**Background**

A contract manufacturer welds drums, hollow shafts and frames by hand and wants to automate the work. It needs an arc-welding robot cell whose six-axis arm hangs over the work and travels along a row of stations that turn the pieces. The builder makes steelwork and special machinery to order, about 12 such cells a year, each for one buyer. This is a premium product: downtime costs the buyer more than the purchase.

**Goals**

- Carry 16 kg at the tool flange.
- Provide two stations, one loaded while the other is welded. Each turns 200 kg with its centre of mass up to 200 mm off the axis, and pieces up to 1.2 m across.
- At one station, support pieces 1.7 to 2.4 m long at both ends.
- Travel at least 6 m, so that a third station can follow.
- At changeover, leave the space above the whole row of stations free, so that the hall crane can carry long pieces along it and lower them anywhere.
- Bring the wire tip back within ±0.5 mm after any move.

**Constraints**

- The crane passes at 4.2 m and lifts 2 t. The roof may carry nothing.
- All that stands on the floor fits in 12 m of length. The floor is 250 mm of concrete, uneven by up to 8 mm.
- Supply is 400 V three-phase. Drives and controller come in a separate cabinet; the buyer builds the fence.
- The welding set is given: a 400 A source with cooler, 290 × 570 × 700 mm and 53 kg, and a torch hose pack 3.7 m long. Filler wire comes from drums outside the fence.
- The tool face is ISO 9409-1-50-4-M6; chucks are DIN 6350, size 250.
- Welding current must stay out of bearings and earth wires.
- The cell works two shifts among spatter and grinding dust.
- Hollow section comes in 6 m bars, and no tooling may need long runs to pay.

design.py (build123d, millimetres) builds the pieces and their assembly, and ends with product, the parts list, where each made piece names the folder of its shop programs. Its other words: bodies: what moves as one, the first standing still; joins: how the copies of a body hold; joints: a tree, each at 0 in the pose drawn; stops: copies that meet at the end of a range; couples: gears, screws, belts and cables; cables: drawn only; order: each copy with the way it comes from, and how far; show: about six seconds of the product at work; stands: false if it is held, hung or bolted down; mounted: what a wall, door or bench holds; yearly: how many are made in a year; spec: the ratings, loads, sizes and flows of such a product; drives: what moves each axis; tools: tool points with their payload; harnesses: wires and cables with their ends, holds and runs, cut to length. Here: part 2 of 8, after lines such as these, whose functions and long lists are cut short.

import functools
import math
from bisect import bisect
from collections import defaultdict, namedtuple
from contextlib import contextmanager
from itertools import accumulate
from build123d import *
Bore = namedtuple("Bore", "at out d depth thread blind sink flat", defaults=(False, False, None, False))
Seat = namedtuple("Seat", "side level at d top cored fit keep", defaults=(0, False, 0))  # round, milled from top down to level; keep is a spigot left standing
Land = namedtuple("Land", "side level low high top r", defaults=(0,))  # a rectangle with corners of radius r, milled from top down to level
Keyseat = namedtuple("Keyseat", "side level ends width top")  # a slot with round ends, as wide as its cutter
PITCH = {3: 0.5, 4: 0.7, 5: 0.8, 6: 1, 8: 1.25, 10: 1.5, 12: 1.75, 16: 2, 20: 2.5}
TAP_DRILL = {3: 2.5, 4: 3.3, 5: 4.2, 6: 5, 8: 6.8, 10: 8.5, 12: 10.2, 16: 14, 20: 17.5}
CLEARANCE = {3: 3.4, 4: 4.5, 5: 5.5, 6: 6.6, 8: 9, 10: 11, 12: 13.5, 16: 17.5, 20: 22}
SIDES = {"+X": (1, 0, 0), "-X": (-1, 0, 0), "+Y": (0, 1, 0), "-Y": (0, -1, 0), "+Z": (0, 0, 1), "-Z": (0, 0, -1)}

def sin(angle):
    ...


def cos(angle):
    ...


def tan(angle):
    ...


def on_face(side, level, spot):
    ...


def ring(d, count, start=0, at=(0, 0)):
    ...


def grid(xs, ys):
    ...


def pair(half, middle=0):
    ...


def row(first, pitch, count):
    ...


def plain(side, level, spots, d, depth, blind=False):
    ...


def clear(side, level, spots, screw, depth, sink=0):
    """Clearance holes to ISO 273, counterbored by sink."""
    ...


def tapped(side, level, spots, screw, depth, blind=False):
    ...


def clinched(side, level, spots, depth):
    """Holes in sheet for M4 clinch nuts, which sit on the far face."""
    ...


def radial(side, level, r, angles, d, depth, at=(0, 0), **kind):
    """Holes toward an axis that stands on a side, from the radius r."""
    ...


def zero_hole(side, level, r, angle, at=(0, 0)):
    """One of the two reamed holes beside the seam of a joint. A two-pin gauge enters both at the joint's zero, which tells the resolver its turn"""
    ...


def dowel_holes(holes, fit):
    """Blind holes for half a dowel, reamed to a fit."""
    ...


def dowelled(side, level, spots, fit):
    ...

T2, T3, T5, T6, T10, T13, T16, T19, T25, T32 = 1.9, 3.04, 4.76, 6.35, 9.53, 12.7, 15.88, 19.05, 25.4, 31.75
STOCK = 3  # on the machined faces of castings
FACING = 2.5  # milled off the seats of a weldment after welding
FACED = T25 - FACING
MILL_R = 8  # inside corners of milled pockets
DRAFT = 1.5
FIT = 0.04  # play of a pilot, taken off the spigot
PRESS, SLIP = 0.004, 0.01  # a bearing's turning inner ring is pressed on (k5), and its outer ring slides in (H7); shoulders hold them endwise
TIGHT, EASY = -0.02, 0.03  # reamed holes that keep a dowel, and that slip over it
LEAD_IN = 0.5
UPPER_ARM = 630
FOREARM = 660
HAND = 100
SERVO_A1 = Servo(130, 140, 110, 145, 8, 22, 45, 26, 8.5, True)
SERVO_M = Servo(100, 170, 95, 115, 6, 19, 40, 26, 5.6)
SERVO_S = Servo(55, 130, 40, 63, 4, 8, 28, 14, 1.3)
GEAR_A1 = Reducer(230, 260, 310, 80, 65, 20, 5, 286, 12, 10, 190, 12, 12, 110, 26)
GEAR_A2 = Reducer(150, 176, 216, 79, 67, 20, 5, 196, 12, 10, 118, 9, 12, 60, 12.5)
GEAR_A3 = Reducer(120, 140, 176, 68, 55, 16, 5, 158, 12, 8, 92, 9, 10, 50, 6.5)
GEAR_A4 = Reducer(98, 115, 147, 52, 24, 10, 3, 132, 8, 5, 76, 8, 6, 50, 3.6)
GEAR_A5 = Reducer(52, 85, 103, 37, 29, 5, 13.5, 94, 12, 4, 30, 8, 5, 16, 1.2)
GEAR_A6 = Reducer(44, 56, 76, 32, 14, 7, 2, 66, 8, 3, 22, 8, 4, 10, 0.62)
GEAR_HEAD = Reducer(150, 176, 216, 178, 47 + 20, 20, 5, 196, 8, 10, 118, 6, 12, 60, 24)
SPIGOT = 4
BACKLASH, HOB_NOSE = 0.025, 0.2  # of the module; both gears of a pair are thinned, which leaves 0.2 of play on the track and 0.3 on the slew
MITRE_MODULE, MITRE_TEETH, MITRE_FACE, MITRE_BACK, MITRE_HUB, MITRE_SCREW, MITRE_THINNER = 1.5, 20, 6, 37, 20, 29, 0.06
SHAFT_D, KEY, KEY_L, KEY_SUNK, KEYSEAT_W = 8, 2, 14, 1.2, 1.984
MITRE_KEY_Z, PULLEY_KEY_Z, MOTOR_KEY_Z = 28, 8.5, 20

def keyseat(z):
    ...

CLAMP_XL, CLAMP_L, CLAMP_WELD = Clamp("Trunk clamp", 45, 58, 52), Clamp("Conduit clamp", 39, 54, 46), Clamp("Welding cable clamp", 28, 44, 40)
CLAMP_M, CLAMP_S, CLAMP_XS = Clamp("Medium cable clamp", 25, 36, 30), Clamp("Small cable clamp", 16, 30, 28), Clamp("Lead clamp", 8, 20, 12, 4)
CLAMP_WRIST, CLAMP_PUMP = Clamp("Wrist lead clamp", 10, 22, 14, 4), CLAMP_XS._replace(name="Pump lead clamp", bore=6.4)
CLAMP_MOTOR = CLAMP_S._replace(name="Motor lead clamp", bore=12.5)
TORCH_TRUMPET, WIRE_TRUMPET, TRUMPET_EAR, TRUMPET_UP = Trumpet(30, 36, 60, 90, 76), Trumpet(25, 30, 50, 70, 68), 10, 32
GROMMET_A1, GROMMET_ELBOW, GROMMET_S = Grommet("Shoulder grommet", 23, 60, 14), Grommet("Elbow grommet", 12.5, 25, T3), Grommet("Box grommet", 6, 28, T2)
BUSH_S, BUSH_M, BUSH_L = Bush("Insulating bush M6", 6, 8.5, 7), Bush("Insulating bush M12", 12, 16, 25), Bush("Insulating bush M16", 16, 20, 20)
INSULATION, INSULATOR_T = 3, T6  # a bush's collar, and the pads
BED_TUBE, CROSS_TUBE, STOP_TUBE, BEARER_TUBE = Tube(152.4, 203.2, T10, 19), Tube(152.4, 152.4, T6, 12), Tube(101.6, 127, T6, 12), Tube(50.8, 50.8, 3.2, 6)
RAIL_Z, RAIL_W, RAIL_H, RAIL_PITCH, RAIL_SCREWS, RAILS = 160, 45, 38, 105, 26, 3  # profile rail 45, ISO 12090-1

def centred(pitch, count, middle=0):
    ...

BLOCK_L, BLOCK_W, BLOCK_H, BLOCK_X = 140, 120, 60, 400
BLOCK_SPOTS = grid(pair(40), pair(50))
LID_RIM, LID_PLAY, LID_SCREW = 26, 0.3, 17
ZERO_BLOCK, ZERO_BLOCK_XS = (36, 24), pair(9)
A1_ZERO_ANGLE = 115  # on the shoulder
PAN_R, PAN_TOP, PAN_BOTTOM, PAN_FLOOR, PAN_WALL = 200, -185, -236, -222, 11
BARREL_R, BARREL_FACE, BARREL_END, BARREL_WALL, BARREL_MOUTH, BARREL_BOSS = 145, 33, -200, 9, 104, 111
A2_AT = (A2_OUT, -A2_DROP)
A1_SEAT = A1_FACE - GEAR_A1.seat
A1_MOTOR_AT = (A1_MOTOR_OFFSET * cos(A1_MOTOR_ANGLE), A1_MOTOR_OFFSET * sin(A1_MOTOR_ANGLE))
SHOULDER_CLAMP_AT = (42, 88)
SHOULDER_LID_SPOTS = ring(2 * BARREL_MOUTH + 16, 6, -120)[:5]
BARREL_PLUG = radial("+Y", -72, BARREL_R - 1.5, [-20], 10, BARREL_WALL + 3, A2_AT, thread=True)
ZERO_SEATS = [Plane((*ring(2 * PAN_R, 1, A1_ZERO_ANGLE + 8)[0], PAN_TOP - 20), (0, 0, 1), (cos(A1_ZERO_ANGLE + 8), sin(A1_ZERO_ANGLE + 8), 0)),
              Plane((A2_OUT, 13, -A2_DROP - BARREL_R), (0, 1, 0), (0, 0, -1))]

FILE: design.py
SHOULDER_SIDE_HOLES = BARREL_PLUG + [Bore(tuple(seat.from_local_coords((x, 0))), tuple(seat.z_dir), 5, 12, True, blind)
                                     for seat, blind in zip(ZERO_SEATS, (False, True)) for x in ZERO_BLOCK_XS]
SHOULDER_ZEROS = zero_hole("+Z", PAN_TOP - 10, PAN_R, A1_ZERO_ANGLE) + zero_hole("+Y", BARREL_FACE - 12, BARREL_R - 0.5, -75, A2_AT)
SHOULDER_TOOLING_HOLES = clear("+Z", PAN_FLOOR, [(173 * cos(a), 173 * sin(a)) for a in (45, 75, 105, 195, 240, 285)], 6, 21)
SHOULDER_CUTS = [Seat("+Z", PAN_TOP, (0, 0), 2 * PAN_R + 4, PAN_TOP + 6, 2 * (PAN_R - PAN_WALL) + 16),
                 Seat("+Z", A1_SEAT, (0, 0), 318, A1_SEAT + STOCK, 250),
                 Seat("+Z", PAN_FLOOR + 1, (0, 0), GEAR_A1.body, A1_SEAT, 250, True),
                 Seat("-Z", PAN_BOTTOM, A1_MOTOR_AT, 172, PAN_BOTTOM - 8),
                 Seat("-Z", PAN_BOTTOM, (0, 0), 74, PAN_BOTTOM - 8),
                 Seat("-Z", PAN_BOTTOM, SHOULDER_CLAMP_AT, 76, PAN_BOTTOM - 8),
                 Seat("-Z", PAN_BOTTOM + 4, A1_MOTOR_AT, SERVO_A1.pilot, PAN_BOTTOM, 0, True),
                 Seat("+Z", PAN_BOTTOM - 1, A1_MOTOR_AT, 39, PAN_FLOOR + 1),
                 Seat("+Z", PAN_BOTTOM - 1, (0, 0), GROMMET_A1.hole, PAN_FLOOR),
                 Seat("+Y", BARREL_FACE, A2_AT, 2 * BARREL_BOSS + 8, BARREL_FACE + STOCK, 164),
                 Seat("+Y", BARREL_FACE - 21, A2_AT, GEAR_A2.body, BARREL_FACE, 164, True),
                 Seat("-Y", BARREL_END, A2_AT, 2 * BARREL_R - 20, BARREL_END - STOCK, 2 * BARREL_MOUTH - 6)]
# The holder's arm carries both trumpets behind the barrel. Its open notch leaves a finger's room round the plugs of A2
HOSE_GUIDE_AT, WIRE_GUIDE_AT, A2_CLAMP_AT = (-185, 85), (-410, 70), (-25, -75)
HOSE_HOLDER_OUTLINE = [(-100, 0), (45, 0), (45, 150), (135, 335), (-100, 335)]
PLUG_NOTCH_X, PLUG_NOTCH_W, HOLDER_ARM_W, HOLDER_EYE_D = -42, 100, 65, 90
HOSE_GUIDE_HOLES, WIRE_GUIDE_HOLES = (clear("+Z", TRUMPET_EAR, ring(size.span, 2), 6, TRUMPET_EAR) for size in (TORCH_TRUMPET, WIRE_TRUMPET))
SHOULDER_LID_HOLES = clear("+Z", T10, SHOULDER_LID_SPOTS, 5, T10)
HOSE_HOLDER_HOLES = SHOULDER_LID_HOLES + tapped("+Z", T10, ring(TORCH_TRUMPET.span, 2, 0, HOSE_GUIDE_AT) + ring(WIRE_TRUMPET.span, 2, 0, WIRE_GUIDE_AT) + ring(CLAMP_MOTOR.span, 2, 90, A2_CLAMP_AT), 6, T10)
PLUG_WINDOW = (76, 36)

# ---------------------------------------------------------------- upper arm: x from A2 to A3, z along both
UPPER_PARTING = 140
Hub = namedtuple("Hub", "x r lip floor floor_t cup face gear")
SHOULDER_HUB = Hub(0, 140, BARREL_FACE + 2, BARREL_FACE + GEAR_A2.seat, 20, 94, 182, GEAR_A2)
ELBOW_FACE = 93
ELBOW_HUB = Hub(UPPER_ARM, 115, ELBOW_FACE + 2, ELBOW_FACE + GEAR_A3.seat, 18, 79, 204, GEAR_A3)
HUB_ROUND, HUB_WALL, HUB_RIM, CAP_LAP = 20, 12, 13, 20
UPPER_ROWS = [(70, -96, 96, 72, 172, 3.5, UPPER_PARTING), (120, -94, 94, 76, 178, 3.5, UPPER_PARTING), (175, -88, 88, 84, 199, 3.5, UPPER_PARTING),
              (330, -80, 80, 96, 199, 3.5, UPPER_PARTING), (480, -76, 76, 98, 199, 3.5, UPPER_PARTING), (575, -80, 80, 99, 198, 3.5, UPPER_PARTING)]
UPPER_WALL = 9
DUCT_X, DUCT_L, DUCT_W, DUCT_SEAT, DUCT_CLAMPS = 340, 370, 96, 197, 150
DUCT_SECTION = [(DUCT_W / 2, 3), (DUCT_W / 2, CLAMP_L.height + T2), (-DUCT_W / 2, CLAMP_L.height + T2), (-DUCT_W / 2, 3)]
CABLE_DUCT_HOLES = clear("+Z", CLAMP_L.height + T2, grid(pair(DUCT_CLAMPS), pair(CLAMP_L.span / 2)), 6, T2)


def hub_screws(hub):
    return clear("+Z", hub.floor + hub.floor_t, ring(hub.gear.out_circle, hub.gear.out_count, 0, (hub.x, 0)), hub.gear.out_screw, hub.floor_t)


def cap_spots(hub, x=0):
    return ring(2 * hub.cup + CAP_LAP, 4, 45, (x, 0))


def hub_cuts(hub):
    at, top, cored = (hub.x, 0), hub.floor + hub.floor_t, hub.gear.spigot - 10
    return [Seat("+Z", hub.face, at, 2 * (hub.r - 8), hub.face + STOCK, 2 * hub.cup - 8), Seat("+Z", top, at, hub.gear.out + 4, top + STOCK, cored),
            Seat("-Z", hub.floor, at, hub.gear.out + 8, hub.floor - STOCK, cored), Seat("-Z", top + 1, at, hub.gear.spigot, hub.floor, cored, True)]


ARM_EARTH_AT = (DUCT_X + 40, 33)  # under the duct
ARM_EARTH = tapped("+Z", DUCT_SEAT, [ARM_EARTH_AT], 6, 9)
UPPER_ARM_HOLES = (ARM_EARTH + [h for hub in (SHOULDER_HUB, ELBOW_HUB) for h in hub_screws(hub) + tapped("+Z", hub.face, cap_spots(hub, hub.x), 5, HUB_RIM)]
                   + tapped("+Z", DUCT_SEAT, [(DUCT_X + h.at[0], h.at[1]) for h in CABLE_DUCT_HOLES], 6, 9))
# A rubber wiper is screwed round the lip of each hub, and keeps spatter out of the seam.
WIPER_W, WIPER_T, WIPER_LAP, WIPER_SCREW_Z = 15, 2, 1.5, 7
WIPER_ANGLES = {SHOULDER_HUB: centred(30, 12), ELBOW_HUB: centred(30, 9)}


def hub_r(hub, up):
    """The radius of a hub's drafted skirt, up from its lip."""
    return hub.r - (UPPER_PARTING - hub.lip - up) * tan(DRAFT)


def wiper_holes(hub):
    return radial("+Z", WIPER_SCREW_Z, hub_r(hub, WIPER_SCREW_Z) + WIPER_T, WIPER_ANGLES[hub], CLEARANCE[4], WIPER_T + 0.2)


HUB_PLUG = radial("+Z", ELBOW_HUB.lip + 22, hub_r(ELBOW_HUB, 28), [-68], 10, HUB_WALL + 3, (UPPER_ARM, 0), thread=True)
UPPER_SIDE_HOLES = HUB_PLUG + [h for hub, angles in WIPER_ANGLES.items()
                               for h in radial("+Z", hub.lip + WIPER_SCREW_Z, hub_r(hub, WIPER_W), angles, 4, 9, (hub.x, 0), thread=True, blind=True)]
UPPER_ZEROS = [h for hub, angle in ((SHOULDER_HUB, 75), (ELBOW_HUB, -90)) for h in zero_hole("+Z", hub.lip + 22, hub_r(hub, 26), angle, (hub.x, 0))]
UPPER_TOOLING_HOLES = [h for hub in (SHOULDER_HUB, ELBOW_HUB) for h in clear("+Z", hub.floor + hub.floor_t - 2, ring(hub.gear.out + 22, 2, 90, (hub.x, 0)), 6, hub.floor_t)]
UPPER_ARM_CUTS = hub_cuts(SHOULDER_HUB) + hub_cuts(ELBOW_HUB) + [Land("+Z", DUCT_SEAT, (x - 16, -60), (x + 16, 60), DUCT_SEAT + STOCK) for x in pair(DUCT_CLAMPS, DUCT_X)]
UPPER_ARM_CUTS.append(Seat("+Z", DUCT_SEAT, ARM_EARTH_AT, 30, DUCT_SEAT + STOCK))
SHOULDER_CAP_HOLES, ELBOW_CAP_HOLES = (clear("+Z", T3, cap_spots(hub), 5, T3) for hub in (SHOULDER_HUB, ELBOW_HUB))

# ---------------------------------------------------------------- elbow: A3 is y, A4 is x
ELBOW_R, ELBOW_END, ELBOW_MOUTH, NOSE_R, NOSE_ROOM, NOSE_FACE, ELBOW_WALL = 102, -100, 86, 88, 73, 140, 8
TOWER_X, TOWER_HALF, TOWER_TOP, TOWER_LAND, A4_MOTOR_Z = (76, 134), 50, 186, 85, 154.2
# The motor slides on its plate: down to lay the belt on, and up to tension it
A4_PLATE, A4_SLACK, A4_TAKE_UP, A4_SLOT_XS = (98, 56), 10, 3, pair(41.5)
A4_MOTOR_PLATE_HOLES = tapped("-Z", 0, ring(SERVO_S.circle, 4, 45), 4, T5)
A4_SLIDE_HOLES = clear("-Z", 0, grid(A4_SLOT_XS, [0]), 5, T5)
WIRE_CLAMP_AT, WIRE_CLAMP_Y = (114, 150), 1 - TOWER_HALF
TOWER_PLUG = tapped("+Y", TOWER_HALF + 2, [(108, 114)], 10, 16)
TOWER_MID = sum(TOWER_X) / 2
TOWER_ROOM = (92, 122, 36)  # from x, to x, half its width
ELBOW_LID_SPOTS = ring(2 * ELBOW_MOUTH + 15, 4, 45)
TOWER_LID, TOWER_LID_SPOTS = (50, 98), grid([0], pair(43))
ELBOW_PORT_X, ELBOW_CLAMP_AT, ELBOW_CLAMP_Z, ELBOW_BOSS = 68, (55, -40), -108, (74, 26)
ELBOW_GEAR_HOLES = tapped("+Y", ELBOW_FACE + 2 * STOCK, ring(GEAR_A3.circle, GEAR_A3.count, 15), 8, 18 + 2 * STOCK)
ELBOW_HOLES = (tapped("-Y", ELBOW_END, ELBOW_LID_SPOTS, 5, 10, True)
               + tapped("+X", NOSE_FACE, ring(GEAR_A4.circle, GEAR_A4.count, 22.5), 5, 14)
               + tapped("-X", TOWER_LAND, grid(A4_SLOT_XS, [A4_MOTOR_Z]), 5, 12, True) + TOWER_PLUG
               + tapped("-Y", WIRE_CLAMP_Y, ring(CLAMP_M.span, 2, 90, WIRE_CLAMP_AT), 6, 14)
               + tapped("+Z", TOWER_TOP, [(TOWER_MID + 2 + x, y) for x, y in TOWER_LID_SPOTS], 4, 8, True)
               + tapped("-Z", ELBOW_CLAMP_Z, ring(CLAMP_L.span, 2, 0, ELBOW_CLAMP_AT), 6, 11, True))
ELBOW_CUTS = [Seat("+Y", ELBOW_FACE, (0, 0), 2 * ELBOW_R + 6, ELBOW_FACE + 6, 128), Seat("+Y", ELBOW_FACE - 19, (0, 0), GEAR_A3.body, ELBOW_FACE, 128, True),
              Seat("-Y", ELBOW_END, (0, 0), 2 * ELBOW_R + 6, ELBOW_END - 6, 2 * ELBOW_MOUTH - 6),
              Seat("+X", NOSE_FACE, (0, 0), 2 * NOSE_R + 6, NOSE_FACE + 6, 104), Seat("+X", NOSE_FACE - 15, (0, 0), GEAR_A4.body, NOSE_FACE, 104, True),
              Land("+Z", TOWER_TOP, (TOWER_X[0] - 2, -TOWER_HALF - 2), (TOWER_X[1] + 2, TOWER_HALF + 2), TOWER_TOP + STOCK),
              Seat("-Z", ELBOW_CLAMP_Z, ELBOW_CLAMP_AT, 82, ELBOW_CLAMP_Z - STOCK),
              Land("-Y", WIRE_CLAMP_Y, (TOWER_X[0] - 12, WIRE_CLAMP_AT[1] - 26), (TOWER_X[1] + 12, TOWER_TOP + 12), -TOWER_HALF - 2),
              Land("-X", TOWER_LAND, (-TOWER_HALF - 12, A4_MOTOR_Z - A4_PLATE[1] / 2 - A4_SLACK), (TOWER_HALF + 12, TOWER_TOP + 12), TOWER_X[0] - 4),
              Land("-X", TOWER_ROOM[0] + 1, (-21, A4_MOTOR_Z - A4_SLACK - 19), (21, A4_MOTOR_Z + A4_TAKE_UP + 19), TOWER_LAND, MILL_R)]
ELBOW_ZEROS = zero_hole("+Y", ELBOW_FACE - 9, ELBOW_R, 90) + zero_hole("+X", NOSE_FACE - 8, NOSE_R, 0)
ELBOW_LID_HOLES = clear("+Z", T3, ELBOW_LID_SPOTS, 5, T3) + clinched("+Z", T3, ring(CLAMP_WRIST.span, 2, 0, (-ELBOW_PORT_X, 0)), T3)
TOWER_LID_HOLES = clear("+Z", T3, TOWER_LID_SPOTS, 4, T3)
A4_FACE = NOSE_FACE + GEAR_A4.seat
A4_BELT_X = 103

# ---------------------------------------------------------------- forearm: z along A4, from A3
CONE_START, CONE_KNEE, CONE_END, CONE_END_R, CONE_WALL, CONE_FLOOR = NOSE_FACE + 2, 180, 470, 68, 6, 12
WRIST_SPOTS = [(61 * cos(a + b), 61 * sin(a + b)) for a in (0, 180) for b in (-22, 0, 22)]
WRIST_DOWEL_SPOTS = [(60 * cos(a), 60 * sin(a)) for a in (11, 169)]  # the wrist goes back on in one place only, and keeps its calibration
FOREARM_DOWEL_HOLES = dowelled("+Z", CONE_END, WRIST_DOWEL_SPOTS, TIGHT)
FOREARM_HOLES = clear("-Z", A4_FACE, ring(GEAR_A4.out_circle, GEAR_A4.out_count), 6, CONE_FLOOR) + tapped("+Z", CONE_END, WRIST_SPOTS, 5, 12, True)
# The wrist motors' plugs and the clamp of their leads are reached through a hatch on the far side
FOREARM_HATCH_W, FOREARM_HATCH_ZS, FOREARM_LAP, FOREARM_COVER_T = 70, (262, 396), 11, 2.5
LINER_EYE_Z, LINER_EYE_R, LINER_D = 380, 88, 6


def cone_r(z):
    return NOSE_R - (NOSE_R - CONE_END_R) * (z - CONE_KNEE) / (CONE_END - CONE_KNEE)


FOREARM_SCREW_ZS = (FOREARM_HATCH_ZS[0] - FOREARM_LAP, FOREARM_HATCH_ZS[1] + FOREARM_LAP)
FOREARM_COVER_HOLES = [h for z in FOREARM_SCREW_ZS for h in clear("-X", -cone_r(z) - 4, [(0, z)], 4, 4.5)]
FOREARM_HOLES += [h for z in FOREARM_SCREW_ZS for h in tapped("-X", -cone_r(z) - 0.2, [(0, z)], 4, CONE_WALL + 1)]
FOREARM_ZERO = zero_hole("+Z", CONE_START + 10, NOSE_R, 0)
FOREARM_CUTS = [Seat("-Z", CONE_START, (0, 0), 2 * NOSE_R + 6, CONE_START - 5, 146), Seat("-Z", A4_FACE, (0, 0), 112, A4_FACE - STOCK, 40),
                Seat("-Z", A4_FACE + CONE_FLOOR + 1, (0, 0), GEAR_A4.spigot, A4_FACE, 40, True), Seat("+Z", CONE_END, (0, 0), 2 * CONE_END_R + 6, CONE_END + 5, 90),
                Land("+Z", CONE_END - 40, (-30.5, -59.5), (30.5, 59.5), CONE_END, MILL_R),  # 3 clear of the wrist motors
                Land("-X", -54, (-FOREARM_HATCH_W / 2, FOREARM_HATCH_ZS[0]), (FOREARM_HATCH_W / 2, FOREARM_HATCH_ZS[1]), -cone_r(FOREARM_HATCH_ZS[0]), MILL_R)]

# ---------------------------------------------------------------- wrist: its centre is the origin, A5 is y
FORK_BACK, FORK_FLANGE, FORK_SIDE, FORK_GAP, FORK_THROAT, FORK_R = CONE_END - FOREARM, 12, 50, 39, -84, 56
FORK_ROWS = [(FORK_BACK - 5, -68, 68, -68, 68, 2, 0), (-174, -68, 68, -68, 68, 2, 0), (-140, -61, 61, -64, 64, 3.6, 0),
             (-70, -58, 58, -56, 56, 5, 0), (-2, -57, 57, -FORK_R, FORK_R, 6, 0), (FORK_R, -57, 57, -FORK_R, FORK_R, 6, 0)]
WRIST_MOTOR_Z, MITRE_X, GEAR_ROOM, GEAR_ROOM_H, SEAL_CAP_D = 29, -139.3, (-176, -92), 98, 52
WRIST_BELT_SPAN, WRIST_BELT_ANGLE = math.hypot(MITRE_X, WRIST_MOTOR_Z), math.degrees(math.atan2(-WRIST_MOTOR_Z, MITRE_X))
CARTRIDGE_D, CARTRIDGE_FLANGE, CARTRIDGE_CIRCLE = 35, 54, 44.5
SHAFT_FROM, SHAFT_TO = 14, 76
BEARING_688, BEARING_6805 = (8, 16, 5, 10.6), (25, 37, 7, 28.8)  # bore, outside, width, inner ring
CARTRIDGE_TOP, PULLEY_Y = 54, 59
CARTRIDGE_SPOTS = ring(CARTRIDGE_CIRCLE, 4, 45)
WRIST_COVER_H, WRIST_COVER_WALL, WRIST_COVER_RS = 31, 2.5, (55, 32)


def on_belt(spots):
    """Spots given along a wrist belt from A5 and across it, as the cover has them."""
    return [tuple(Vector(spot).rotate(Axis.Z, WRIST_BELT_ANGLE))[:2] for spot in spots]


WRIST_COVER_SPOTS = on_belt([(70, -30), (107, 5)])
# A toothed idler inside each belt tensions it; its plate slides under two screws
IDLER_AT, IDLER_SCREWS, IDLER_SLACK, IDLER_TAKE_UP = (76, 19.8), grid((61, 76), [-3]), 7, 2.5
IDLER_PLATE_OUTLINE = [(53.5, -13.5), (84, -13.5), (84, 28), (53.5, 28)]
IDLER_PLATE_HOLES = tapped("+Z", T5, [IDLER_AT], 5, T5)
IDLER_SLIDE_HOLES = clear("+Z", T5, IDLER_SCREWS, 5, T5)
# The wrist's leads are clamped beside the motors, far down the forearm, so that the twist of A4 spreads over all their length
BRIDGE_W, BRIDGE_OUT, BRIDGE_SCREW_OUT, BRIDGE_CLAMP_Z = 36, 35, 44.5, 90
BRIDGE_SECTION = [(-49, 0), (T3 - BRIDGE_OUT, 0), (T3 - BRIDGE_OUT, BRIDGE_CLAMP_Z + 12)]
BRIDGE_FOOT_HOLES = clear("+Z", T3, grid(pair(10), [-BRIDGE_SCREW_OUT]), 4, T3)
LEAD_BRIDGE_HOLES = BRIDGE_FOOT_HOLES + clinched("-Y", -BRIDGE_OUT, ring(CLAMP_WRIST.span, 2, 0, (0, BRIDGE_CLAMP_Z)), T3)
WRIST_COVER_HOLES = clear("+Z", WRIST_COVER_H, WRIST_COVER_SPOTS, 4, WRIST_COVER_H, 4)
WRIST_FORK_HOLES = clear("-X", FORK_BACK, WRIST_SPOTS, 5, FORK_FLANGE) + tapped("-X", FORK_BACK, [h.at[1::-1] for h in BRIDGE_FOOT_HOLES], 4, 8, True)
A5_ZERO_ANGLE = 60
FORK_DOWEL_HOLES = dowelled("-X", FORK_BACK, WRIST_DOWEL_SPOTS, EASY)
FORK_ZERO = zero_hole("+Y", (FORK_GAP + FORK_SIDE) / 2, WRIST_COVER_RS[0], A5_ZERO_ANGLE)
WRIST_FORK_CUTS = [Seat("-X", FORK_BACK, (0, 0), 2 * CONE_END_R + 6, FORK_BACK - 6),
                   *(Land(side, -way, (FORK_THROAT + 6, -FORK_GAP), (FORK_R + 12, FORK_GAP), way * (FORK_R + 4), MILL_R) for side, way in (("+Z", 1), ("-Z", -1)))]
for side, way in (("+Y", 1), ("-Y", -1)):
    WRIST_FORK_HOLES += (tapped("-X", FORK_BACK, ring(SERVO_S.circle, 4, 45, (0, way * WRIST_MOTOR_Z)), 4, 8, True)
                         + tapped(side, way * FORK_SIDE, ring(GEAR_A5.circle, GEAR_A5.count, 15), 4, FORK_SIDE - FORK_GAP)
                         + tapped(side, way * FORK_SIDE, [(MITRE_X + x, way * WRIST_MOTOR_Z + z) for x, z in CARTRIDGE_SPOTS], 4, FORK_SIDE - FORK_GAP)
                         + [h for spots, screw in ((WRIST_COVER_SPOTS, 4), (on_belt(IDLER_SCREWS), 5))
                            for h in tapped(side, way * FORK_SIDE, [(x, -way * y) for x, y in spots], screw, FORK_SIDE - FORK_GAP + STOCK + 1)])
    WRIST_FORK_CUTS += [Seat("-X", FORK_BACK + 15, (0, way * WRIST_MOTOR_Z), SERVO_S.pilot, FORK_BACK, 0, True),
                        Land(side, way * FORK_SIDE, (FORK_BACK + FORK_FLANGE, -76), (FORK_R + 12, 76), way * 69),
                        Seat(side, way * (FORK_GAP - 1), (0, 0), GEAR_A5.body, way * FORK_SIDE, 0, True),
                        Seat(side, way * (FORK_GAP - 1), (MITRE_X, way * WRIST_MOTOR_Z), CARTRIDGE_D, way * FORK_SIDE, 0, True)]
HAND_R, HAND_BALL, HAND_FLAT, HAND_SEAT, HAND_WEB, HAND_BORE, HAND_RECESS = 38, 47, 37, 26, 4, 40, 55
TOOL_FLANGE_T = 14
A6_FACE = HAND - TOOL_FLANGE_T
HAND_FACE = A6_FACE - GEAR_A6.seat
TRUNNION_SPOTS = ring(47, 4, 45)
HAND_GEAR_HOLES = clear("-X", HAND_SEAT - HAND_WEB, ring(GEAR_A5.out_circle, GEAR_A5.out_count), GEAR_A5.out_screw, HAND_WEB)
HAND_HOUSING_HOLES = (clear("+X", HAND_SEAT, ring(GEAR_A5.out_circle, GEAR_A5.out_count), GEAR_A5.out_screw, HAND_WEB) + tapped("-X", -HAND_SEAT, TRUNNION_SPOTS, 3, 7, True)
                      + tapped("+Z", HAND_FACE, ring(GEAR_A6.circle, GEAR_A6.count, 22.5), 3, 8, True))
HAND_ZEROS = zero_hole("+X", 0, HAND_BALL, 90 - A5_ZERO_ANGLE) + zero_hole("+Z", HAND_FACE - 12, HAND_R, 90)
HAND_HOUSING_CUTS = [Seat("+X", HAND_FLAT, (0, 0), 64, HAND_BALL), Seat("+X", HAND_SEAT, (0, 0), HAND_RECESS, HAND_FLAT), Seat("+X", HAND_SEAT - HAND_WEB - 1, (0, 0), GEAR_A5.spigot, HAND_SEAT, 0, True),
                     Seat("-X", -HAND_FLAT, (0, 0), 64, -HAND_BALL), Seat("-X", -HAND_SEAT, (0, 0), HAND_RECESS, -HAND_FLAT), Seat("-X", HAND_SEAT - HAND_WEB, (0, 0), HAND_BORE, -HAND_SEAT, 0, True)]
# Turned pieces: half sections (diameter, z), round the outside from the lower end and back through the bore.
HAND_ARC = [(r, way * math.sqrt(HAND_BALL ** 2 - r ** 2)) for r, way in ((20, -1), (HAND_R, 1))]
# Each mitre gear's shaft runs in two bearings 688. Those of A6 sit in a bush, which the reducer shuts in
A6_BACK, INPUT_BUSH_SEAT, END_PLAY = A6_FACE - GEAR_A6.length, 50, 0.04
HAND_BORES = [(GEAR_A6.body, HAND_FACE), (GEAR_A6.body, INPUT_BUSH_SEAT), (CARTRIDGE_D, INPUT_BUSH_SEAT), (CARTRIDGE_D, 5), (0, 5)]
SEAT_688, SEAT_6805 = BEARING_688[1] + SLIP, BEARING_6805[1] + SLIP


def seats_688(top):
    """The bore for two bearings, from top down to the mitre gear."""
    high, low = top - BEARING_688[2] - END_PLAY, MITRE_BACK + BEARING_688[2]
    return [(SEAT_688, top), (SEAT_688, high), (14, high), (14, low), (SEAT_688, low), (SEAT_688, MITRE_BACK)]


INPUT_BUSH_SECTION = [(CARTRIDGE_D - FIT / 2, MITRE_BACK), (CARTRIDGE_D - FIT / 2, INPUT_BUSH_SEAT), (CARTRIDGE_FLANGE, INPUT_BUSH_SEAT), (CARTRIDGE_FLANGE, A6_BACK), *seats_688(A6_BACK)]
CARTRIDGE_SECTION = [(CARTRIDGE_D - FIT, MITRE_BACK), (CARTRIDGE_D - FIT, FORK_SIDE), (CARTRIDGE_FLANGE, FORK_SIDE), (CARTRIDGE_FLANGE, CARTRIDGE_TOP),
                     (24, CARTRIDGE_TOP), (24, PULLEY_Y), *seats_688(PULLEY_Y)]
BEARING_CARTRIDGE_HOLES = clear("+Z", CARTRIDGE_TOP, CARTRIDGE_SPOTS, 4, CARTRIDGE_TOP - FORK_SIDE)
TRUNNION_SECTION = [(24, HAND_SEAT - 4), (HAND_BORE - FIT, HAND_SEAT - 4), (HAND_BORE - FIT, HAND_SEAT), (54, HAND_SEAT), (54, HAND_SEAT + 6), (38, HAND_SEAT + 6), (38, 39), (28.5, 39),
                    (28.5, 43), (BEARING_6805[0] + PRESS, 43), (BEARING_6805[0] + PRESS, FORK_SIDE + 1), (24, FORK_SIDE + 1), (24, PULLEY_Y), *seats_688(PULLEY_Y), (24, MITRE_BACK)]
TRUNNION_HOLES = clear("+Z", HAND_SEAT + 6, TRUNNION_SPOTS, 3, 6)
SUPPORT_CAP_SECTION = [(SEAT_6805, 43), (GEAR_A5.body - FIT, 43), (GEAR_A5.body - FIT, FORK_SIDE), (GEAR_A5.flange, FORK_SIDE), (GEAR_A5.flange, FORK_SIDE + 5), (34, FORK_SIDE + 5), (34, FORK_SIDE), (SEAT_6805, FORK_SIDE)]
SUPPORT_CAP_HOLES = clear("+Z", FORK_SIDE + 5, ring(GEAR_A5.circle, GEAR_A5.count, 15), 4, 5)
JOURNAL_688, SHAFT_END = BEARING_688[0] + PRESS, SHAFT_D - SLIP  # gear and pulley slide on
CROSS_SHAFT_STEPS = [(SHAFT_END, SHAFT_FROM, MITRE_BACK), (JOURNAL_688, MITRE_BACK, MITRE_BACK + 5), (10, MITRE_BACK + 5, PULLEY_Y - 5), (JOURNAL_688, PULLEY_Y - 5, PULLEY_Y), (SHAFT_END, PULLEY_Y, SHAFT_TO)]
CROSS_SHAFT_SECTION = [(0, SHAFT_FROM), *((d, z) for d, *zs in CROSS_SHAFT_STEPS for z in zs), (0, SHAFT_TO)]
CROSS_SHAFT_CUTS = [keyseat(MITRE_KEY_Z), keyseat(PULLEY_Y + PULLEY_KEY_Z)]
# Tool face to ISO 9409-1-50-4-M6.
TOOL_FLANGE_SECTION = [(GEAR_A6.spigot, -TOOL_FLANGE_T), (63, -TOOL_FLANGE_T), (63, 0), (31.5, 0), (31.5, -9), (GEAR_A6.spigot, -9)]
TOOL_SPOTS = ring(50, 4, 45)
TOOL_GEAR_HOLES = clear("+Z", -9, ring(GEAR_A6.out_circle, GEAR_A6.out_count), 4, TOOL_FLANGE_T - 9)
DOWEL_AT = (25, 0)
DOWEL_HOLE = plain("+Z", 0, [DOWEL_AT], 5.98, TOOL_FLANGE_T)  # reamed tight
TOOL_FLANGE_HOLES = TOOL_GEAR_HOLES + tapped("+Z", 0, TOOL_SPOTS, 6, TOOL_FLANGE_T) + DOWEL_HOLE
FLANGE_ZERO = zero_hole("+Z", -TOOL_FLANGE_T / 2, 31.5, 90)

# ---------------------------------------------------------------- torch: z from the tool face
MOUNT_D, MOUNT_H = 100, 70
TORCH_LEAN, TORCH_BEND, TORCH_X = 22, 24, 93
TORCH_D, TORCH_BODY, TORCH_NECK, TORCH_NOZZLE = 42, 172, (45, 180, 55), 70  # the neck: straight, bend radius, straight
TORCH_PAD, TORCH_LEG, TORCH_FOOT, TORCH_CLAMP, TORCH_SCREW_ZS = 34, 20, 15, (66, 131), (86, 111)


def beside_torch(along, off):
    return (TORCH_X - along * sin(TORCH_LEAN) - off * cos(TORCH_LEAN), along * cos(TORCH_LEAN) - off * sin(TORCH_LEAN))


TORCH_ARM_OUTLINE = [(-42, 0), (37, 0), *(beside_torch(z, TORCH_PAD) for z in TORCH_CLAMP), *(beside_torch(z, TORCH_PAD + TORCH_LEG) for z in TORCH_CLAMP[::-1]), (2, 22), (2, TORCH_FOOT), (-42, TORCH_FOOT)]
TORCH_FOOT_XS = (-33, -15)
TORCH_ARM_HOLES = clear("+Y", TORCH_FOOT, grid(TORCH_FOOT_XS, [T19 / 2]), 6, TORCH_FOOT) + [
    Bore((*beside_torch(z, TORCH_PAD + TORCH_LEG), T19 / 2), (-cos(TORCH_LEAN), -sin(TORCH_LEAN), 0), CLEARANCE[6], TORCH_LEG) for z in TORCH_SCREW_ZS]
# A dowel and a diamond pin at each end of the torch arm set the tool point again after a change of torch
# The pin's lands stand across the line to its dowel: they hold the angle, and let the holes' distance stray by 0.12 either way.
FOOT_DOWEL_X, FOOT_DIAMOND_X, TORCH_DOWEL_Z, TORCH_DIAMOND_Z = -3, 29, 74, 123
DIAMOND_H, DIAMOND_NOSE, DIAMOND_LAND, DIAMOND_SHANK = 7, 4, 1, (4, 6)  # DIN 6321 C


def torch_arm_pin_holes(x, z):
    """One in the foot at x, and one in the torch's seat at z."""
    return dowelled("-Y", 0, [(x, T19 / 2)], TIGHT) + dowel_holes([((*beside_torch(z, TORCH_PAD), T19 / 2), (cos(TORCH_LEAN), sin(TORCH_LEAN), 0))], TIGHT)


def locating_holes(side, level, *spots):
    """They slip over a dowel and a diamond pin."""
    dowel, diamond = dowelled(side, level, spots, EASY)
    return [dowel, diamond._replace(depth=DIAMOND_H + 1)]


TORCH_ARM_DOWEL_HOLES = torch_arm_pin_holes(FOOT_DOWEL_X, TORCH_DOWEL_Z)
TORCH_ARM_DIAMOND_HOLES = [h._replace(d=DIAMOND_SHANK[0] + TIGHT) for h in torch_arm_pin_holes(FOOT_DIAMOND_X, TORCH_DIAMOND_Z)]
TORCH_ARM_PIN_HOLES = TORCH_ARM_DOWEL_HOLES + TORCH_ARM_DIAMOND_HOLES
TORCH_HOLES = tapped("-X", -TORCH_PAD, grid([0], TORCH_SCREW_ZS), 6, 12, True) + locating_holes("-X", -TORCH_PAD, (0, TORCH_DOWEL_Z), (0, TORCH_DIAMOND_Z))
MOUNT_HOLES = (clear("+Z", MOUNT_H, TOOL_SPOTS, 6, MOUNT_H, 40) + tapped("+Z", MOUNT_H, grid(TORCH_FOOT_XS, [0]), 6, 12, True)
               + locating_holes("+Z", MOUNT_H, (FOOT_DOWEL_X, 0), (FOOT_DIAMOND_X, 0)) + dowelled("-Z", 0, [DOWEL_AT], EASY))

# ---------------------------------------------------------------- positioners
WORK_Y, WORK_Z = -1820, 952
PEDESTAL, PEDESTAL_FOOT = 220, (330, 330)
FOOT_TOP = T25 + T19
PEDESTAL_FOOT_HOLES = clear("+Z", T19, grid(pair(138), pair(138)), 16, T19)
HEAD_FLOOR_PLATE, HEAD_PLATE_SHIFT, STUD_L = (800, 780), (77, 142), 80
HEAD_ANCHORS = clear("+Z", T25, grid(pair(350), pair(340)), 20, T25)
HEAD_FLOOR_PLATE_HOLES = HEAD_ANCHORS + tapped("+Z", T25, [(h.at[0] + HEAD_PLATE_SHIFT[0], h.at[1] + HEAD_PLATE_SHIFT[1]) for h in PEDESTAL_FOOT_HOLES], 16, T25)
# Headstock: z along the spindle from the front plate, y up, x toward the belt.
HEAD_L, HEAD_FAR, HEAD_NEAR, HEAD_BELOW, HEAD_TOP, HEAD_STEP, HEAD_LOW, HEAD_OFFSET = 220, -130, 277, 130, 165, 58, 105, 65
HEAD_STANDS = [(1852, WORK_Y - HEAD_OFFSET, 0), (3125, WORK_Y - HEAD_OFFSET, 180)]
HEAD_BOTTOM = T19 - HEAD_BELOW
HEAD_HOOD_SECTION = [(HEAD_NEAR, HEAD_LOW), (HEAD_STEP, HEAD_LOW), (HEAD_STEP, HEAD_TOP), (HEAD_FAR, HEAD_TOP), (HEAD_FAR, HEAD_BOTTOM)]
HEAD_OUTLINE = [*HEAD_HOOD_SECTION, (HEAD_NEAR, HEAD_BOTTOM)]
HEAD_HOOD_L = HEAD_L - T19 - T6
HEAD_MOTOR_Y, HEAD_BELT_X, HEAD_TUBE_D = 200, HEAD_NEAR + 29, 80
BELT_CASE = (HEAD_L, 364, 88)
BELT_CASE_Y = 81
MOTOR_PLATE = tuple(size - 2 * (T2 + LID_PLAY) for size in BELT_CASE[:2])
HEAD_FACE = GEAR_HEAD.seat - GEAR_HEAD.thick - T19
HEAD_SOLE = (HEAD_NEAR - HEAD_FAR, HEAD_L - T6)
HEAD_BOLT_SPOTS = grid(pair(60), pair(60))
HEAD_TOP_PLATE = (250, 260)
HEAD_TOP_PLATE_HOLES = clear("-Z", 0, HEAD_BOLT_SPOTS, 12, T19)
HEAD_BACK_XS = (-90, 75, 240)
HEAD_EARTH = tapped("-Z", 0, [(235, 150)], 6, T19)

HEAD_SOLE_HOLES = (tapped("-Z", 0, [(HEAD_OFFSET + x, HEAD_L / 2 + y) for x, y in HEAD_BOLT_SPOTS], 12, T19) + HEAD_EARTH
                   + tapped("+Y", HEAD_SOLE[1], grid(HEAD_BACK_XS, [T19 / 2]), 6, 12, True))
HEAD_PLUG, SIGHT_GLASS_HOLE = tapped("+Z", T19, [(245, 35)], 10, T19), plain("-Z", 0, [(110, 0)], 20, T6)
HEAD_FRONT_HOLES = tapped("-Z", 0, ring(GEAR_HEAD.circle, GEAR_HEAD.count, 22.5), 10, T19) + HEAD_PLUG
HEAD_FRONT_CUTS = [Seat("+Z", -0.5, (0, 0), GEAR_HEAD.body, T19, GEAR_HEAD.body - 4, True)]
HEAD_BACK_HOLES = clear("-Z", 0, grid(HEAD_BACK_XS, [T19 / 2 - HEAD_BELOW]), 6, T6) + SIGHT_GLASS_HOLE
BELT_CASE_SCREW_YS = pair(120)
BELT_TAKE_UP, MOTOR_SCREW = 3, SERVO_M.circle / 2 * cos(45)  # the motor slides on its plate, and is clamped to two nut bars
NUT_BAR_HOLES = tapped("+Z", T10, grid([0], pair(MOTOR_SCREW)), 6, T10)
MOTOR_PLATE_HOLES = (plain("-Z", 0, ring(SERVO_M.circle, 4, 45, (0, HEAD_MOTOR_Y - BELT_CASE_Y)), SERVO_M.screw + BELT_TAKE_UP, T13)
                     + [h for side, way in (("+X", 1), ("-X", -1)) for h in tapped(side, way * MOTOR_PLATE[0] / 2, grid(BELT_CASE_SCREW_YS, [T13 / 2]), 4, 10, True)])
BELT_CASE_HOLES = [h for side, way in (("+X", 1), ("-X", -1)) for h in clear(side, way * BELT_CASE[0] / 2, grid(BELT_CASE_SCREW_YS, [BELT_CASE[2] - T13 / 2]), 4, T2)]
HUB_L, FACEPLATE_D, FACEPLATE_T, PILOT = 60, 350, 24, 60
# A disc and bushes part the hub from the reducer, and a pad and bushes the brush from the housing
HUB_DISC_T, HUB_PILOT, HUB_FIT = 6, 84, 0.12
INSULATING_DISC_SECTION = [(PILOT, 0), (GEAR_HEAD.out + 6, 0), (GEAR_HEAD.out + 6, HUB_DISC_T), (HUB_PILOT - HUB_FIT, HUB_DISC_T), (HUB_PILOT - HUB_FIT, HUB_DISC_T + SPIGOT), (PILOT, HUB_DISC_T + SPIGOT)]
FACEPLATE_HUB_SECTION = [(PILOT, SPIGOT + 1), (HUB_PILOT, SPIGOT + 1), (HUB_PILOT, 0), (GEAR_HEAD.out, 0), (GEAR_HEAD.out, HUB_L), (90 - HUB_FIT, HUB_L), (90 - HUB_FIT, HUB_L + 6), (PILOT, HUB_L + 6)]
CHUCK_D, CHUCK_L, CHUCK_RECESS, CHUCK_SPOTS = 250, 85, 200, ring(224, 3, 30)  # DIN 6350, size 250
FACEPLATE_SECTION = [(90, 0), (FACEPLATE_D, 0), (FACEPLATE_D, FACEPLATE_T), (CHUCK_RECESS - FIT, FACEPLATE_T), (CHUCK_RECESS - FIT, FACEPLATE_T + SPIGOT), (90, FACEPLATE_T + SPIGOT)]
FACEPLATE_FACE = HEAD_FACE + HUB_DISC_T + HUB_L + FACEPLATE_T
HUB_SPOTS, FACEPLATE_SPOTS = (ring(GEAR_HEAD.out_circle, GEAR_HEAD.out_count, start) for start in (0, 30))
INSULATING_DISC_HOLES = clear("+Z", HUB_DISC_T, HUB_SPOTS, 12, HUB_DISC_T)
HUB_BUSH_HOLES = [h._replace(sink=(27, 22)) for h in plain("+Z", HUB_L, HUB_SPOTS, BUSH_M.hole, HUB_L)]
FACEPLATE_HUB_HOLES = HUB_BUSH_HOLES + tapped("+Z", HUB_L, FACEPLATE_SPOTS, 12, 22, True)
CHUCK_HOLES = clear("+Z", CHUCK_L, CHUCK_SPOTS, 12, CHUCK_L, 14)
FACEPLATE_HOLES = clear("+Z", FACEPLATE_T + SPIGOT, FACEPLATE_SPOTS, 12, FACEPLATE_T + SPIGOT, 13) + tapped("+Z", FACEPLATE_T, CHUCK_SPOTS + ring(305, 8), 12, FACEPLATE_T)
FACEPLATE_ZERO, HEAD_ZERO = zero_hole("+Z", FACEPLATE_T / 2, FACEPLATE_D / 2, 90), zero_hole("+Z", T19 / 2, HEAD_TOP, 90)
BRUSH_SPOTS = ring(44, 2)
BRUSH_HOLES = plain("+Z", 8, BRUSH_SPOTS, BUSH_S.hole, 8)
BRUSH_PAD_HOLES = clear("+Z", INSULATOR_T, BRUSH_SPOTS, 6, INSULATOR_T)
BRUSH_REACH = 60
BRUSH_Y = GEAR_HEAD.out / 2 + BRUSH_REACH
HEAD_FRONT_HOLES += tapped("+Z", T19, [(h.at[0], BRUSH_Y) for h in BRUSH_HOLES], 6, T19)
HEAD_CLAMP_Z = 480
HEAD_WEB_HOLES = tapped("+Z", T10, ring(CLAMP_M.span, 2, 0, (0, HEAD_CLAMP_Z)), 6, T10)
HEAD_PEDESTAL_H = WORK_Z - HEAD_BELOW - T19 - FOOT_TOP
# Tailstock: z along the spindle from its flange's face.
TAIL_X, TAIL_TOP_PLATE, TAIL_FACE_X = -730, (314, 345), -538
# It is pushed along two rails by hand, back to load the work and up to hold it. Springs clamp it to one rail; air frees it while a button is held
TAIL_TRAVEL, TAIL_RAIL_SCREWS, TAIL_RAIL_Y, TAIL_BLOCK_X = (-700, 500), 16, 180, 150
TAIL_FLOOR_PLATE, TAIL_FLOOR_T, TAIL_SADDLE = (1760, 430), 25, (460, 490)
SADDLE_Z = TAIL_FLOOR_T + BLOCK_H - FACING
SADDLE_TOP = SADDLE_Z + T25
TAIL_STOP = (100, SADDLE_TOP - TAIL_FLOOR_T)
TAIL_ANCHORS = clear("+Z", TAIL_FLOOR_T, grid(centred(760, 3), pair(80)), 20, TAIL_FLOOR_T)
TAIL_FLOOR_PLATE_HOLES = TAIL_ANCHORS + tapped("+Z", TAIL_FLOOR_T, grid(centred(RAIL_PITCH, TAIL_RAIL_SCREWS), pair(TAIL_RAIL_Y)), 12, TAIL_FLOOR_T)
TAIL_BLOCK_SPOTS = grid(pair(TAIL_BLOCK_X), pair(TAIL_RAIL_Y))
RAIL_CLAMP_L, RAIL_CLAMP_SPOTS = 88, grid(pair(13), pair(13))
RAIL_CLAMP_HOLES = tapped("+Z", BLOCK_H, RAIL_CLAMP_SPOTS, 10, 14, True)
SADDLE_BLOCK_HOLES = clear("+Z", T25, [(x + u, y + v) for x, y in TAIL_BLOCK_SPOTS for u, v in BLOCK_SPOTS], 12, FACED)
SADDLE_CLAMP_HOLES = clear("+Z", T25, [(x, y + TAIL_RAIL_Y) for x, y in RAIL_CLAMP_SPOTS], 10, FACED)
TAIL_SADDLE_HOLES = SADDLE_BLOCK_HOLES + SADDLE_CLAMP_HOLES
TAIL_SADDLE_CUTS = [Land("-Z", FACING, (-TAIL_SADDLE[0] / 2 - 10, y - BLOCK_W / 2 - 15), (TAIL_SADDLE[0] / 2 + 10, y + BLOCK_W / 2 + 15), 0) for y in pair(TAIL_RAIL_Y)]
SADDLE_TOOLING_HOLES = clear("+Z", T25, grid(pair(TAIL_SADDLE[0] / 2 - 15), pair(50)), 6, T25)
PILLOW_H, PILLOW_L, PILLOW_W, PILLOW_BOLTS, PILLOW_FOOT, PILLOW_BODY, PILLOW_BORE, PILLOW_RING = 63.5, 219, 60, 171, 23, 41, 55, (69, 55.6)  # UCP211
PILLOW_XS = (-70, 110)
PILLOW_SPOTS = grid([0], pair(PILLOW_BOLTS / 2))
PILLOW_HOLES = plain("+Z", PILLOW_FOOT, PILLOW_SPOTS, BUSH_L.hole, PILLOW_FOOT)
PILLOW_PAD_HOLES = clear("+Z", INSULATOR_T, PILLOW_SPOTS, 16, INSULATOR_T)
PILLOW_GRUB = tapped("+X", PILLOW_RING[0] / 2, [(0, -23)], 6, (PILLOW_RING[0] - PILLOW_BORE) / 2 + 0.6)
TAIL_SHAFT_D = PILLOW_BORE - FIT
TAIL_BRUSH_AT = (20, TAIL_SHAFT_D / 2 + BRUSH_REACH)
TAIL_TOP_PLATE_HOLES = tapped("+Z", T19, grid(PILLOW_XS, pair(PILLOW_BOLTS / 2)), 16, T19) + tapped("+Z", T19, ring(44, 2, 0, TAIL_BRUSH_AT), 6, T19)
TAIL_PEDESTAL_H = WORK_Z - PILLOW_H - INSULATOR_T - T19 - SADDLE_TOP
TAIL_SPINDLE_SECTION = [(0, -325), (36, -325), (36, -300), (TAIL_SHAFT_D, -300), (TAIL_SHAFT_D, -54.2), (68, -54.2), (68, -20), (165, -20), (165, 0), (PILOT - FIT, 0), (PILOT - FIT, 8), (0, 8)]
BACK_DISC_D, TAIL_DISC_D, DISC_T = 380, 470, 24
BACK_DISC_SECTION = [(PILOT, 0), (BACK_DISC_D, 0), (BACK_DISC_D, DISC_T), (PILOT, DISC_T)]
TAIL_DISC_SECTION = [(PILOT, 0), (TAIL_DISC_D - 16, 0), (TAIL_DISC_D, 8), (TAIL_DISC_D, DISC_T), (PILOT, DISC_T)]
MANDREL_D, MANDREL_L = 100, 180  # a piece of 2.4 m can be lowered between its end and the chuck's jaws
MANDREL_SECTION = [(0, -8), (PILOT - FIT, -8), (PILOT - FIT, 0), (MANDREL_D - FIT, 0), (MANDREL_D - FIT, MANDREL_L), (0, MANDREL_L)]
SPINDLE_SPOTS, DISC_SPOTS, MANDREL_SPOTS = ring(135, 6), ring(300, 6, 30), ring(79, 6, 30)
TAIL_SPINDLE_HOLES = clear("-Z", -20, SPINDLE_SPOTS, 12, 20)
BACK_DISC_HOLES = clear("-Z", 0, DISC_SPOTS, 10, DISC_T) + tapped("-Z", 0, SPINDLE_SPOTS, 12, DISC_T) + plain("-Z", 0, MANDREL_SPOTS, 14, DISC_T)
BACK_DISC_HOLES += tapped("-Z", 0, ring(195, 6, 30) + ring(270, 6), 10, DISC_T)  # for other fixtures
TAIL_DISC_HOLES = clear("-Z", 0, MANDREL_SPOTS, 8, DISC_T) + tapped("-Z", 0, DISC_SPOTS, 10, DISC_T)
MANDREL_HOLES = tapped("-Z", 0, MANDREL_SPOTS, 8, 18, True)
COLLAR_ZS = (55, 120)
COLLAR_SECTION = [(MANDREL_D, 0), (146, 0), (146, 32), (176, 32), (176, 60), (MANDREL_D, 60)]
MANDREL_COLLAR_HOLES = tapped("+X", 73, [(0, 16)], 10, 24)
VALVE_Z, RELEASE_AT = 500, (64, 640)
VALVE_HOLES = clear("+Z", 6, grid([0], pair(150)), 6, 6)
RELEASE_HOLES = clear("+Z", 20, grid([0], pair(20)), 4, 20)
TAIL_EARTH = tapped("-Z", 0, [(-50, 300)], 6, T10)
TAIL_WEB_HOLES = tapped("+Z", T10, [(0, VALVE_Z + h.at[1]) for h in VALVE_HOLES], 6, T10) + TAIL_EARTH
TAIL_FLANGE_HOLES = tapped("+Z", T16, [(RELEASE_AT[0], RELEASE_AT[1] + h.at[1]) for h in RELEASE_HOLES], 4, T16)  # the valve goes on either side
TAIL_POST_X, TAIL_POST_H, TAIL_SHELF, TAIL_STRUT_Z = -1005, 295, (150, 160), 330
TAIL_STRUT_L = TAIL_X - T10 / 2 - TAIL_POST_X + BEARER_TUBE.w / 2
TAIL_SHELF_HOLES = tapped("+Z", T6, grid([-35], pair(40)), 6, T6)
TAIL_SHELF_Z = TAIL_STRUT_Z + BEARER_TUBE.h / 2 + TAIL_POST_H
TAIL_CHAIN_X, TAIL_CHAIN_RUN, TAIL_CHAIN_FIXED_X, TAIL_CHAIN_R = TAIL_POST_X - 5, 1500, -1900, (TAIL_SHELF_Z + T6) / 2
POST_AT, POST_H, POST_FOOT = (2625, -985), 2130, (110, 1050)
POST_FOOT_HOLES = clear("+Z", T25, grid([0], (-330, -900)), 20, T25)


# ================================================================ shared features
PIECES = {}
STEEL, SHEET, C45, IRON, CAST_ALU, ALU, ALU_SHEET = "mild steel S235", "steel DC01", "steel C45", "cast iron", "aluminium A356", "aluminium 6061-T6", "aluminium 5052-H32"
WHITE, GREY, RED, BLUE, BLACK, BRIGHT = "#ecece8 paint", "#9aa5b6 paint", "#d81e1a paint", "#1c55b4 paint", "black paint", "bright steel"
PHENOLIC, BROWN = "phenolic laminate", "#5a3a24 plastic"
UP = (Align.CENTER, Align.CENTER, Align.MIN)
DOWN = (Align.CENTER, Align.CENTER, Align.MAX)
FROM_FOOT = (Align.CENTER, Align.MIN)


def thread_list(holes):
    return [{"male": False, "d": h.d, "pitch": PITCH[h.d], "from": h.at, "to": tuple(Vector(h.at) - Vector(h.out) * h.depth)} for h in holes if h.thread]


def stud_thread(d, length):
    return [{"male": True, "d": d, "pitch": PITCH[d], "from": (0, 0, 0), "to": (0, 0, -length)}]


def made(name, material, finish):
    """Enters a made piece in the list of pieces."""
    def enter(function):
        PIECES[name] = {"folder": function.__name__.removeprefix("make_"), "material": material, "finish": finish}
        return functools.cache(function)
    return enter


def bought(name, what, material, finish, kg, holes=(), **more):
    """Enters a bought piece in the list of pieces."""
    def enter(function):
        PIECES[name] = {"bought": what, "material": material, "finish": finish, "grams": round(1000 * kg, 1), "threads": thread_list(holes), **more}
        return functools.cache(function)
    return enter


def outline(points, radius=0):
    with BuildSketch() as sketch:
        with BuildLine():
            Polyline(*points, close=True)
        make_face()
        if radius:
            fillet(sketch.vertices(), radius)
    face = sketch.sketch.face()
    return face if face.normal_at().Z > 0 else -face


def eased(section, size=LEAD_IN):
    """A half section (diameter, z) as points (radius, z), with a chamfer on every outside corner."""
    points, out = [Vector(d / 2, z) for d, z in section], []
    for a, b, c in zip(points[-1:] + points, points, points[1:] + points[:1]):
        if size and b.X > 0 and min((a - b).length, (c - b).length) > FIT and (b - a).normalized().cross((c - b).normalized()).Z > 0.9:
            step = min(size, 0.3 * (a - b).length, 0.3 * (c - b).length)
            out += [b + (a - b).normalized() * step, b + (c - b).normalized() * step]
        else:
            out.append(b)
    return [(p.X, p.Y) for p in out]


def half_section(section, size=LEAD_IN):
    return Plane.XZ * outline(eased(section, size))


def round_body(points, plane=Plane.XY, radius=0):
    """A body of revolution about the plane's z, through points (radius, z); radius rounds its corners."""
    with BuildPart() as part:
        with BuildSketch(Plane.XZ) as sketch:
            add(outline(points))
            if radius:
                fillet([v for v in sketch.vertices() if v.X > 0], radius)
        revolve(axis=Axis.Z)
    return plane.location * part.part


def rod(d, z0, z1, plane=Plane.XY):
    return Solid.make_cylinder(d / 2, abs(z1 - z0), plane.offset(min(z0, z1)))


def block(xs, ys, zs):
    return Solid.make_box(abs(xs[1] - xs[0]), abs(ys[1] - ys[0]), abs(zs[1] - zs[0]), Plane((min(xs), min(ys), min(zs))))


def drill_depth(hole):
    return hole.depth + 3 * PITCH[hole.d] * hole.blind if hole.thread else hole.depth


def drill(holes):
    """Takes the listed holes out of the piece that is being built."""
    tools = []
    for h in holes:
        r, core = h.d / 2, (TAP_DRILL[h.d] if h.thread else h.d) / 2
        points = [(0, 0.5), (h.sink[0] / 2, 0.5), (h.sink[0] / 2, -h.sink[1]), (r, -h.sink[1] or r - h.sink[0] / 2)] if h.sink else [(0, 0), (r, 0)]
        points.append((r, -h.depth))
        if h.blind and h.thread:
            points += [(core, -h.depth), (core, -drill_depth(h))]
        points.append((0, -drill_depth(h) - (h.blind and not h.flat) * core / tan(59)))
        tools.append(Plane(h.at, z_dir=h.out).location * drill_shape(tuple(points)))
    add(tools, mode=Mode.SUBTRACT)


@functools.cache
def drill_shape(points):
    return Solid.revolve(Plane.XZ * outline(points), 360, Axis.Z)


def keyseat_room(cut):
    a, b = (Vector(on_face(cut.side, cut.level, spot)) for spot in cut.ends)
    with BuildPart() as part:
        with BuildSketch(Plane((a + b) / 2, x_dir=b - a, z_dir=SIDES[cut.side])):
            SlotCenterToCenter((b - a).length, cut.width)
        extrude(amount=abs(cut.top - cut.level))
    return part.part


def machine(cuts):
    """Mills the listed seats, keyseats and lands on the piece that is being built."""
    for cut in cuts:
        height = abs(cut.top - cut.level) + 0.5
        if isinstance(cut, Seat):
            floor = Plane(on_face(cut.side, cut.level, cut.at), z_dir=SIDES[cut.side])
            room = rod(cut.d, 0, height, floor)
            add(room - rod(cut.keep, 0, height, floor) if cut.keep else room, mode=Mode.SUBTRACT)
        elif isinstance(cut, Keyseat):
            add(keyseat_room(cut), mode=Mode.SUBTRACT)
        else:
            room = block(*zip(on_face(cut.side, cut.level, cut.low), on_face(cut.side, cut.level + height * sum(SIDES[cut.side]), cut.high)))
            add(room.fillet(cut.r, room.edges().filter_by(Axis((0, 0, 0), SIDES[cut.side]))) if cut.r else room, mode=Mode.SUBTRACT)


def tube_section(tube, x=0):
    with BuildSketch(Plane.YZ.offset(x)) as sketch:
        RectangleRounded(tube.w, tube.h, tube.r)
        RectangleRounded(tube.w - 2 * tube.wall, tube.h - 2 * tube.wall, tube.r - tube.wall, mode=Mode.SUBTRACT)
    return sketch.sketch


def bend_radius(t):
    return round(1.3 * t + 0.5)


def folded(points, t):
    """The section of a bent sheet whose face runs through points, with the metal on its left."""
    line = [Vector(p) for p in points]
    ways = [(b - a).normalized() for a, b in zip(line, line[1:])]
    lefts = [Vector(-w.Y, w.X) for w in ways]
    other = [p + (m + n) * (t / (1 + m.dot(n))) for p, m, n in zip(line, lefts[:1] + lefts, lefts + lefts[-1:])]
    with BuildSketch() as sketch:
        add(outline(line + other[::-1]))
        for p, q, u, v in zip(line[1:], other[1:], ways, ways[1:]):
            inner, outer = (q, p) if u.cross(v).Z > 0 else (p, q)
            fillet(sketch.vertices().sort_by_distance(inner)[0], bend_radius(t))
            fillet(sketch.vertices().sort_by_distance(outer)[0], bend_radius(t) + t)
    return sketch.sketch


def tray(w, l, h, t=T2):
    """A sheet folded up on four sides from z = 0, relieved at the corners."""
    corner = bend_radius(t) + t + 1
    across, along = ([(-s / 2, h), (-s / 2, 0), (s / 2, 0), (s / 2, h)] for s in (w, l))
    with BuildPart() as part:
        extrude(Plane.XZ * folded(across, t), l / 2 - corner, both=True)
        extrude(Plane.YZ * folded(along, t), w / 2 - corner, both=True)
    return part.part


def lid_size(box):
    return (box[0] + 2 * (T2 + LID_PLAY), box[1] + 2 * (T2 + LID_PLAY), LID_RIM)


def lid_height(box):
    return box[2] + T2 + bend_radius(T2)


def lid_holes(box):
    return [h for side, way in (("+X", 1), ("-X", -1)) for h in clear(side, way * lid_size(box)[0] / 2, grid(pair(box[1] / 2 - 25), [LID_SCREW]), 4, T2)]


def lid_nuts(box):
    return [h for side, way in (("+X", 1), ("-X", -1)) for h in clinched(side, way * box[0] / 2, grid(pair(box[1] / 2 - 25), [lid_height(box) - LID_SCREW]), T2)]


def polar(r, angle):
    return (r * cos(angle), r * sin(angle))


def half_tooth(module, teeth, r, thinner):
    """Half the angle that an involute tooth of 20 degrees takes up at radius r."""
    base = module * teeth / 2 * cos(20)
    involute = lambda a: math.tan(a) - a
    return math.degrees((math.pi / 2 - thinner / module) / teeth + involute(math.radians(20)) - involute(math.acos(min(base / r, 1))))


def root_fillet(module, teeth):
    """Radius and half tooth angle along the curve that the hob's rounded tip leaves."""
    pitch, nose = module * teeth / 2, HOB_NOSE * module
    deep, side = 1.25 * module - nose, module * (math.pi / 4 + BACKLASH / 2 - 1.25 * tan(20)) - nose * tan(35)
    spots = [(s, Vector(pitch - deep, s) + Vector(-deep, s).normalized() * nose) for s in row(0, deep / tan(20) / 5, 6)]
    return [(p.length, 180 / teeth - math.degrees(math.atan2(p.Y, p.X) - (s - side) / pitch)) for s, p in spots]


def gear_outline(module, teeth, inner=False):
    """A spur gear with a tooth on +x; inner gives the opening of a ring gear."""
    pitch, thinner = module * teeth / 2, BACKLASH * module * (-1 if inner else 1)
    root, tip = (pitch - 0.9 * module, pitch + 1.25 * module) if inner else (pitch - 1.25 * module, pitch + module)
    fillet_curve = [(root, half_tooth(module, teeth, root, thinner))] if inner else root_fillet(module, teeth)
    low = fillet_curve[-1][0]
    flank = fillet_curve[-1:] + [(r := low + (tip - low) * f, half_tooth(module, teeth, r, thinner)) for f in (0.1, 0.3, 0.6, 1)]
    edges, foot = [], fillet_curve[0][1]
    for a in row(0, 360 / teeth, teeth):
        edges += [Edge.make_spline([Vector(polar(r, a + way * h)) for r, h in curve]) for way in (-1, 1) for curve in (flank, fillet_curve) if curve[1:]]
        edges += [Edge.make_three_point_arc(*(polar(tip, a + way * flank[-1][1]) for way in (-1, 0, 1))),
                  Edge.make_three_point_arc(polar(root, a + foot), polar(root, a + 180 / teeth), polar(root, a + 360 / teeth - foot))]
    face = Face(Wire(edges))
    return face if face.normal_at().Z > 0 else -face


def key_top(bore):
    return bore / 2 + 3.3 + 0.5 * (bore > 44)  # DIN 6885
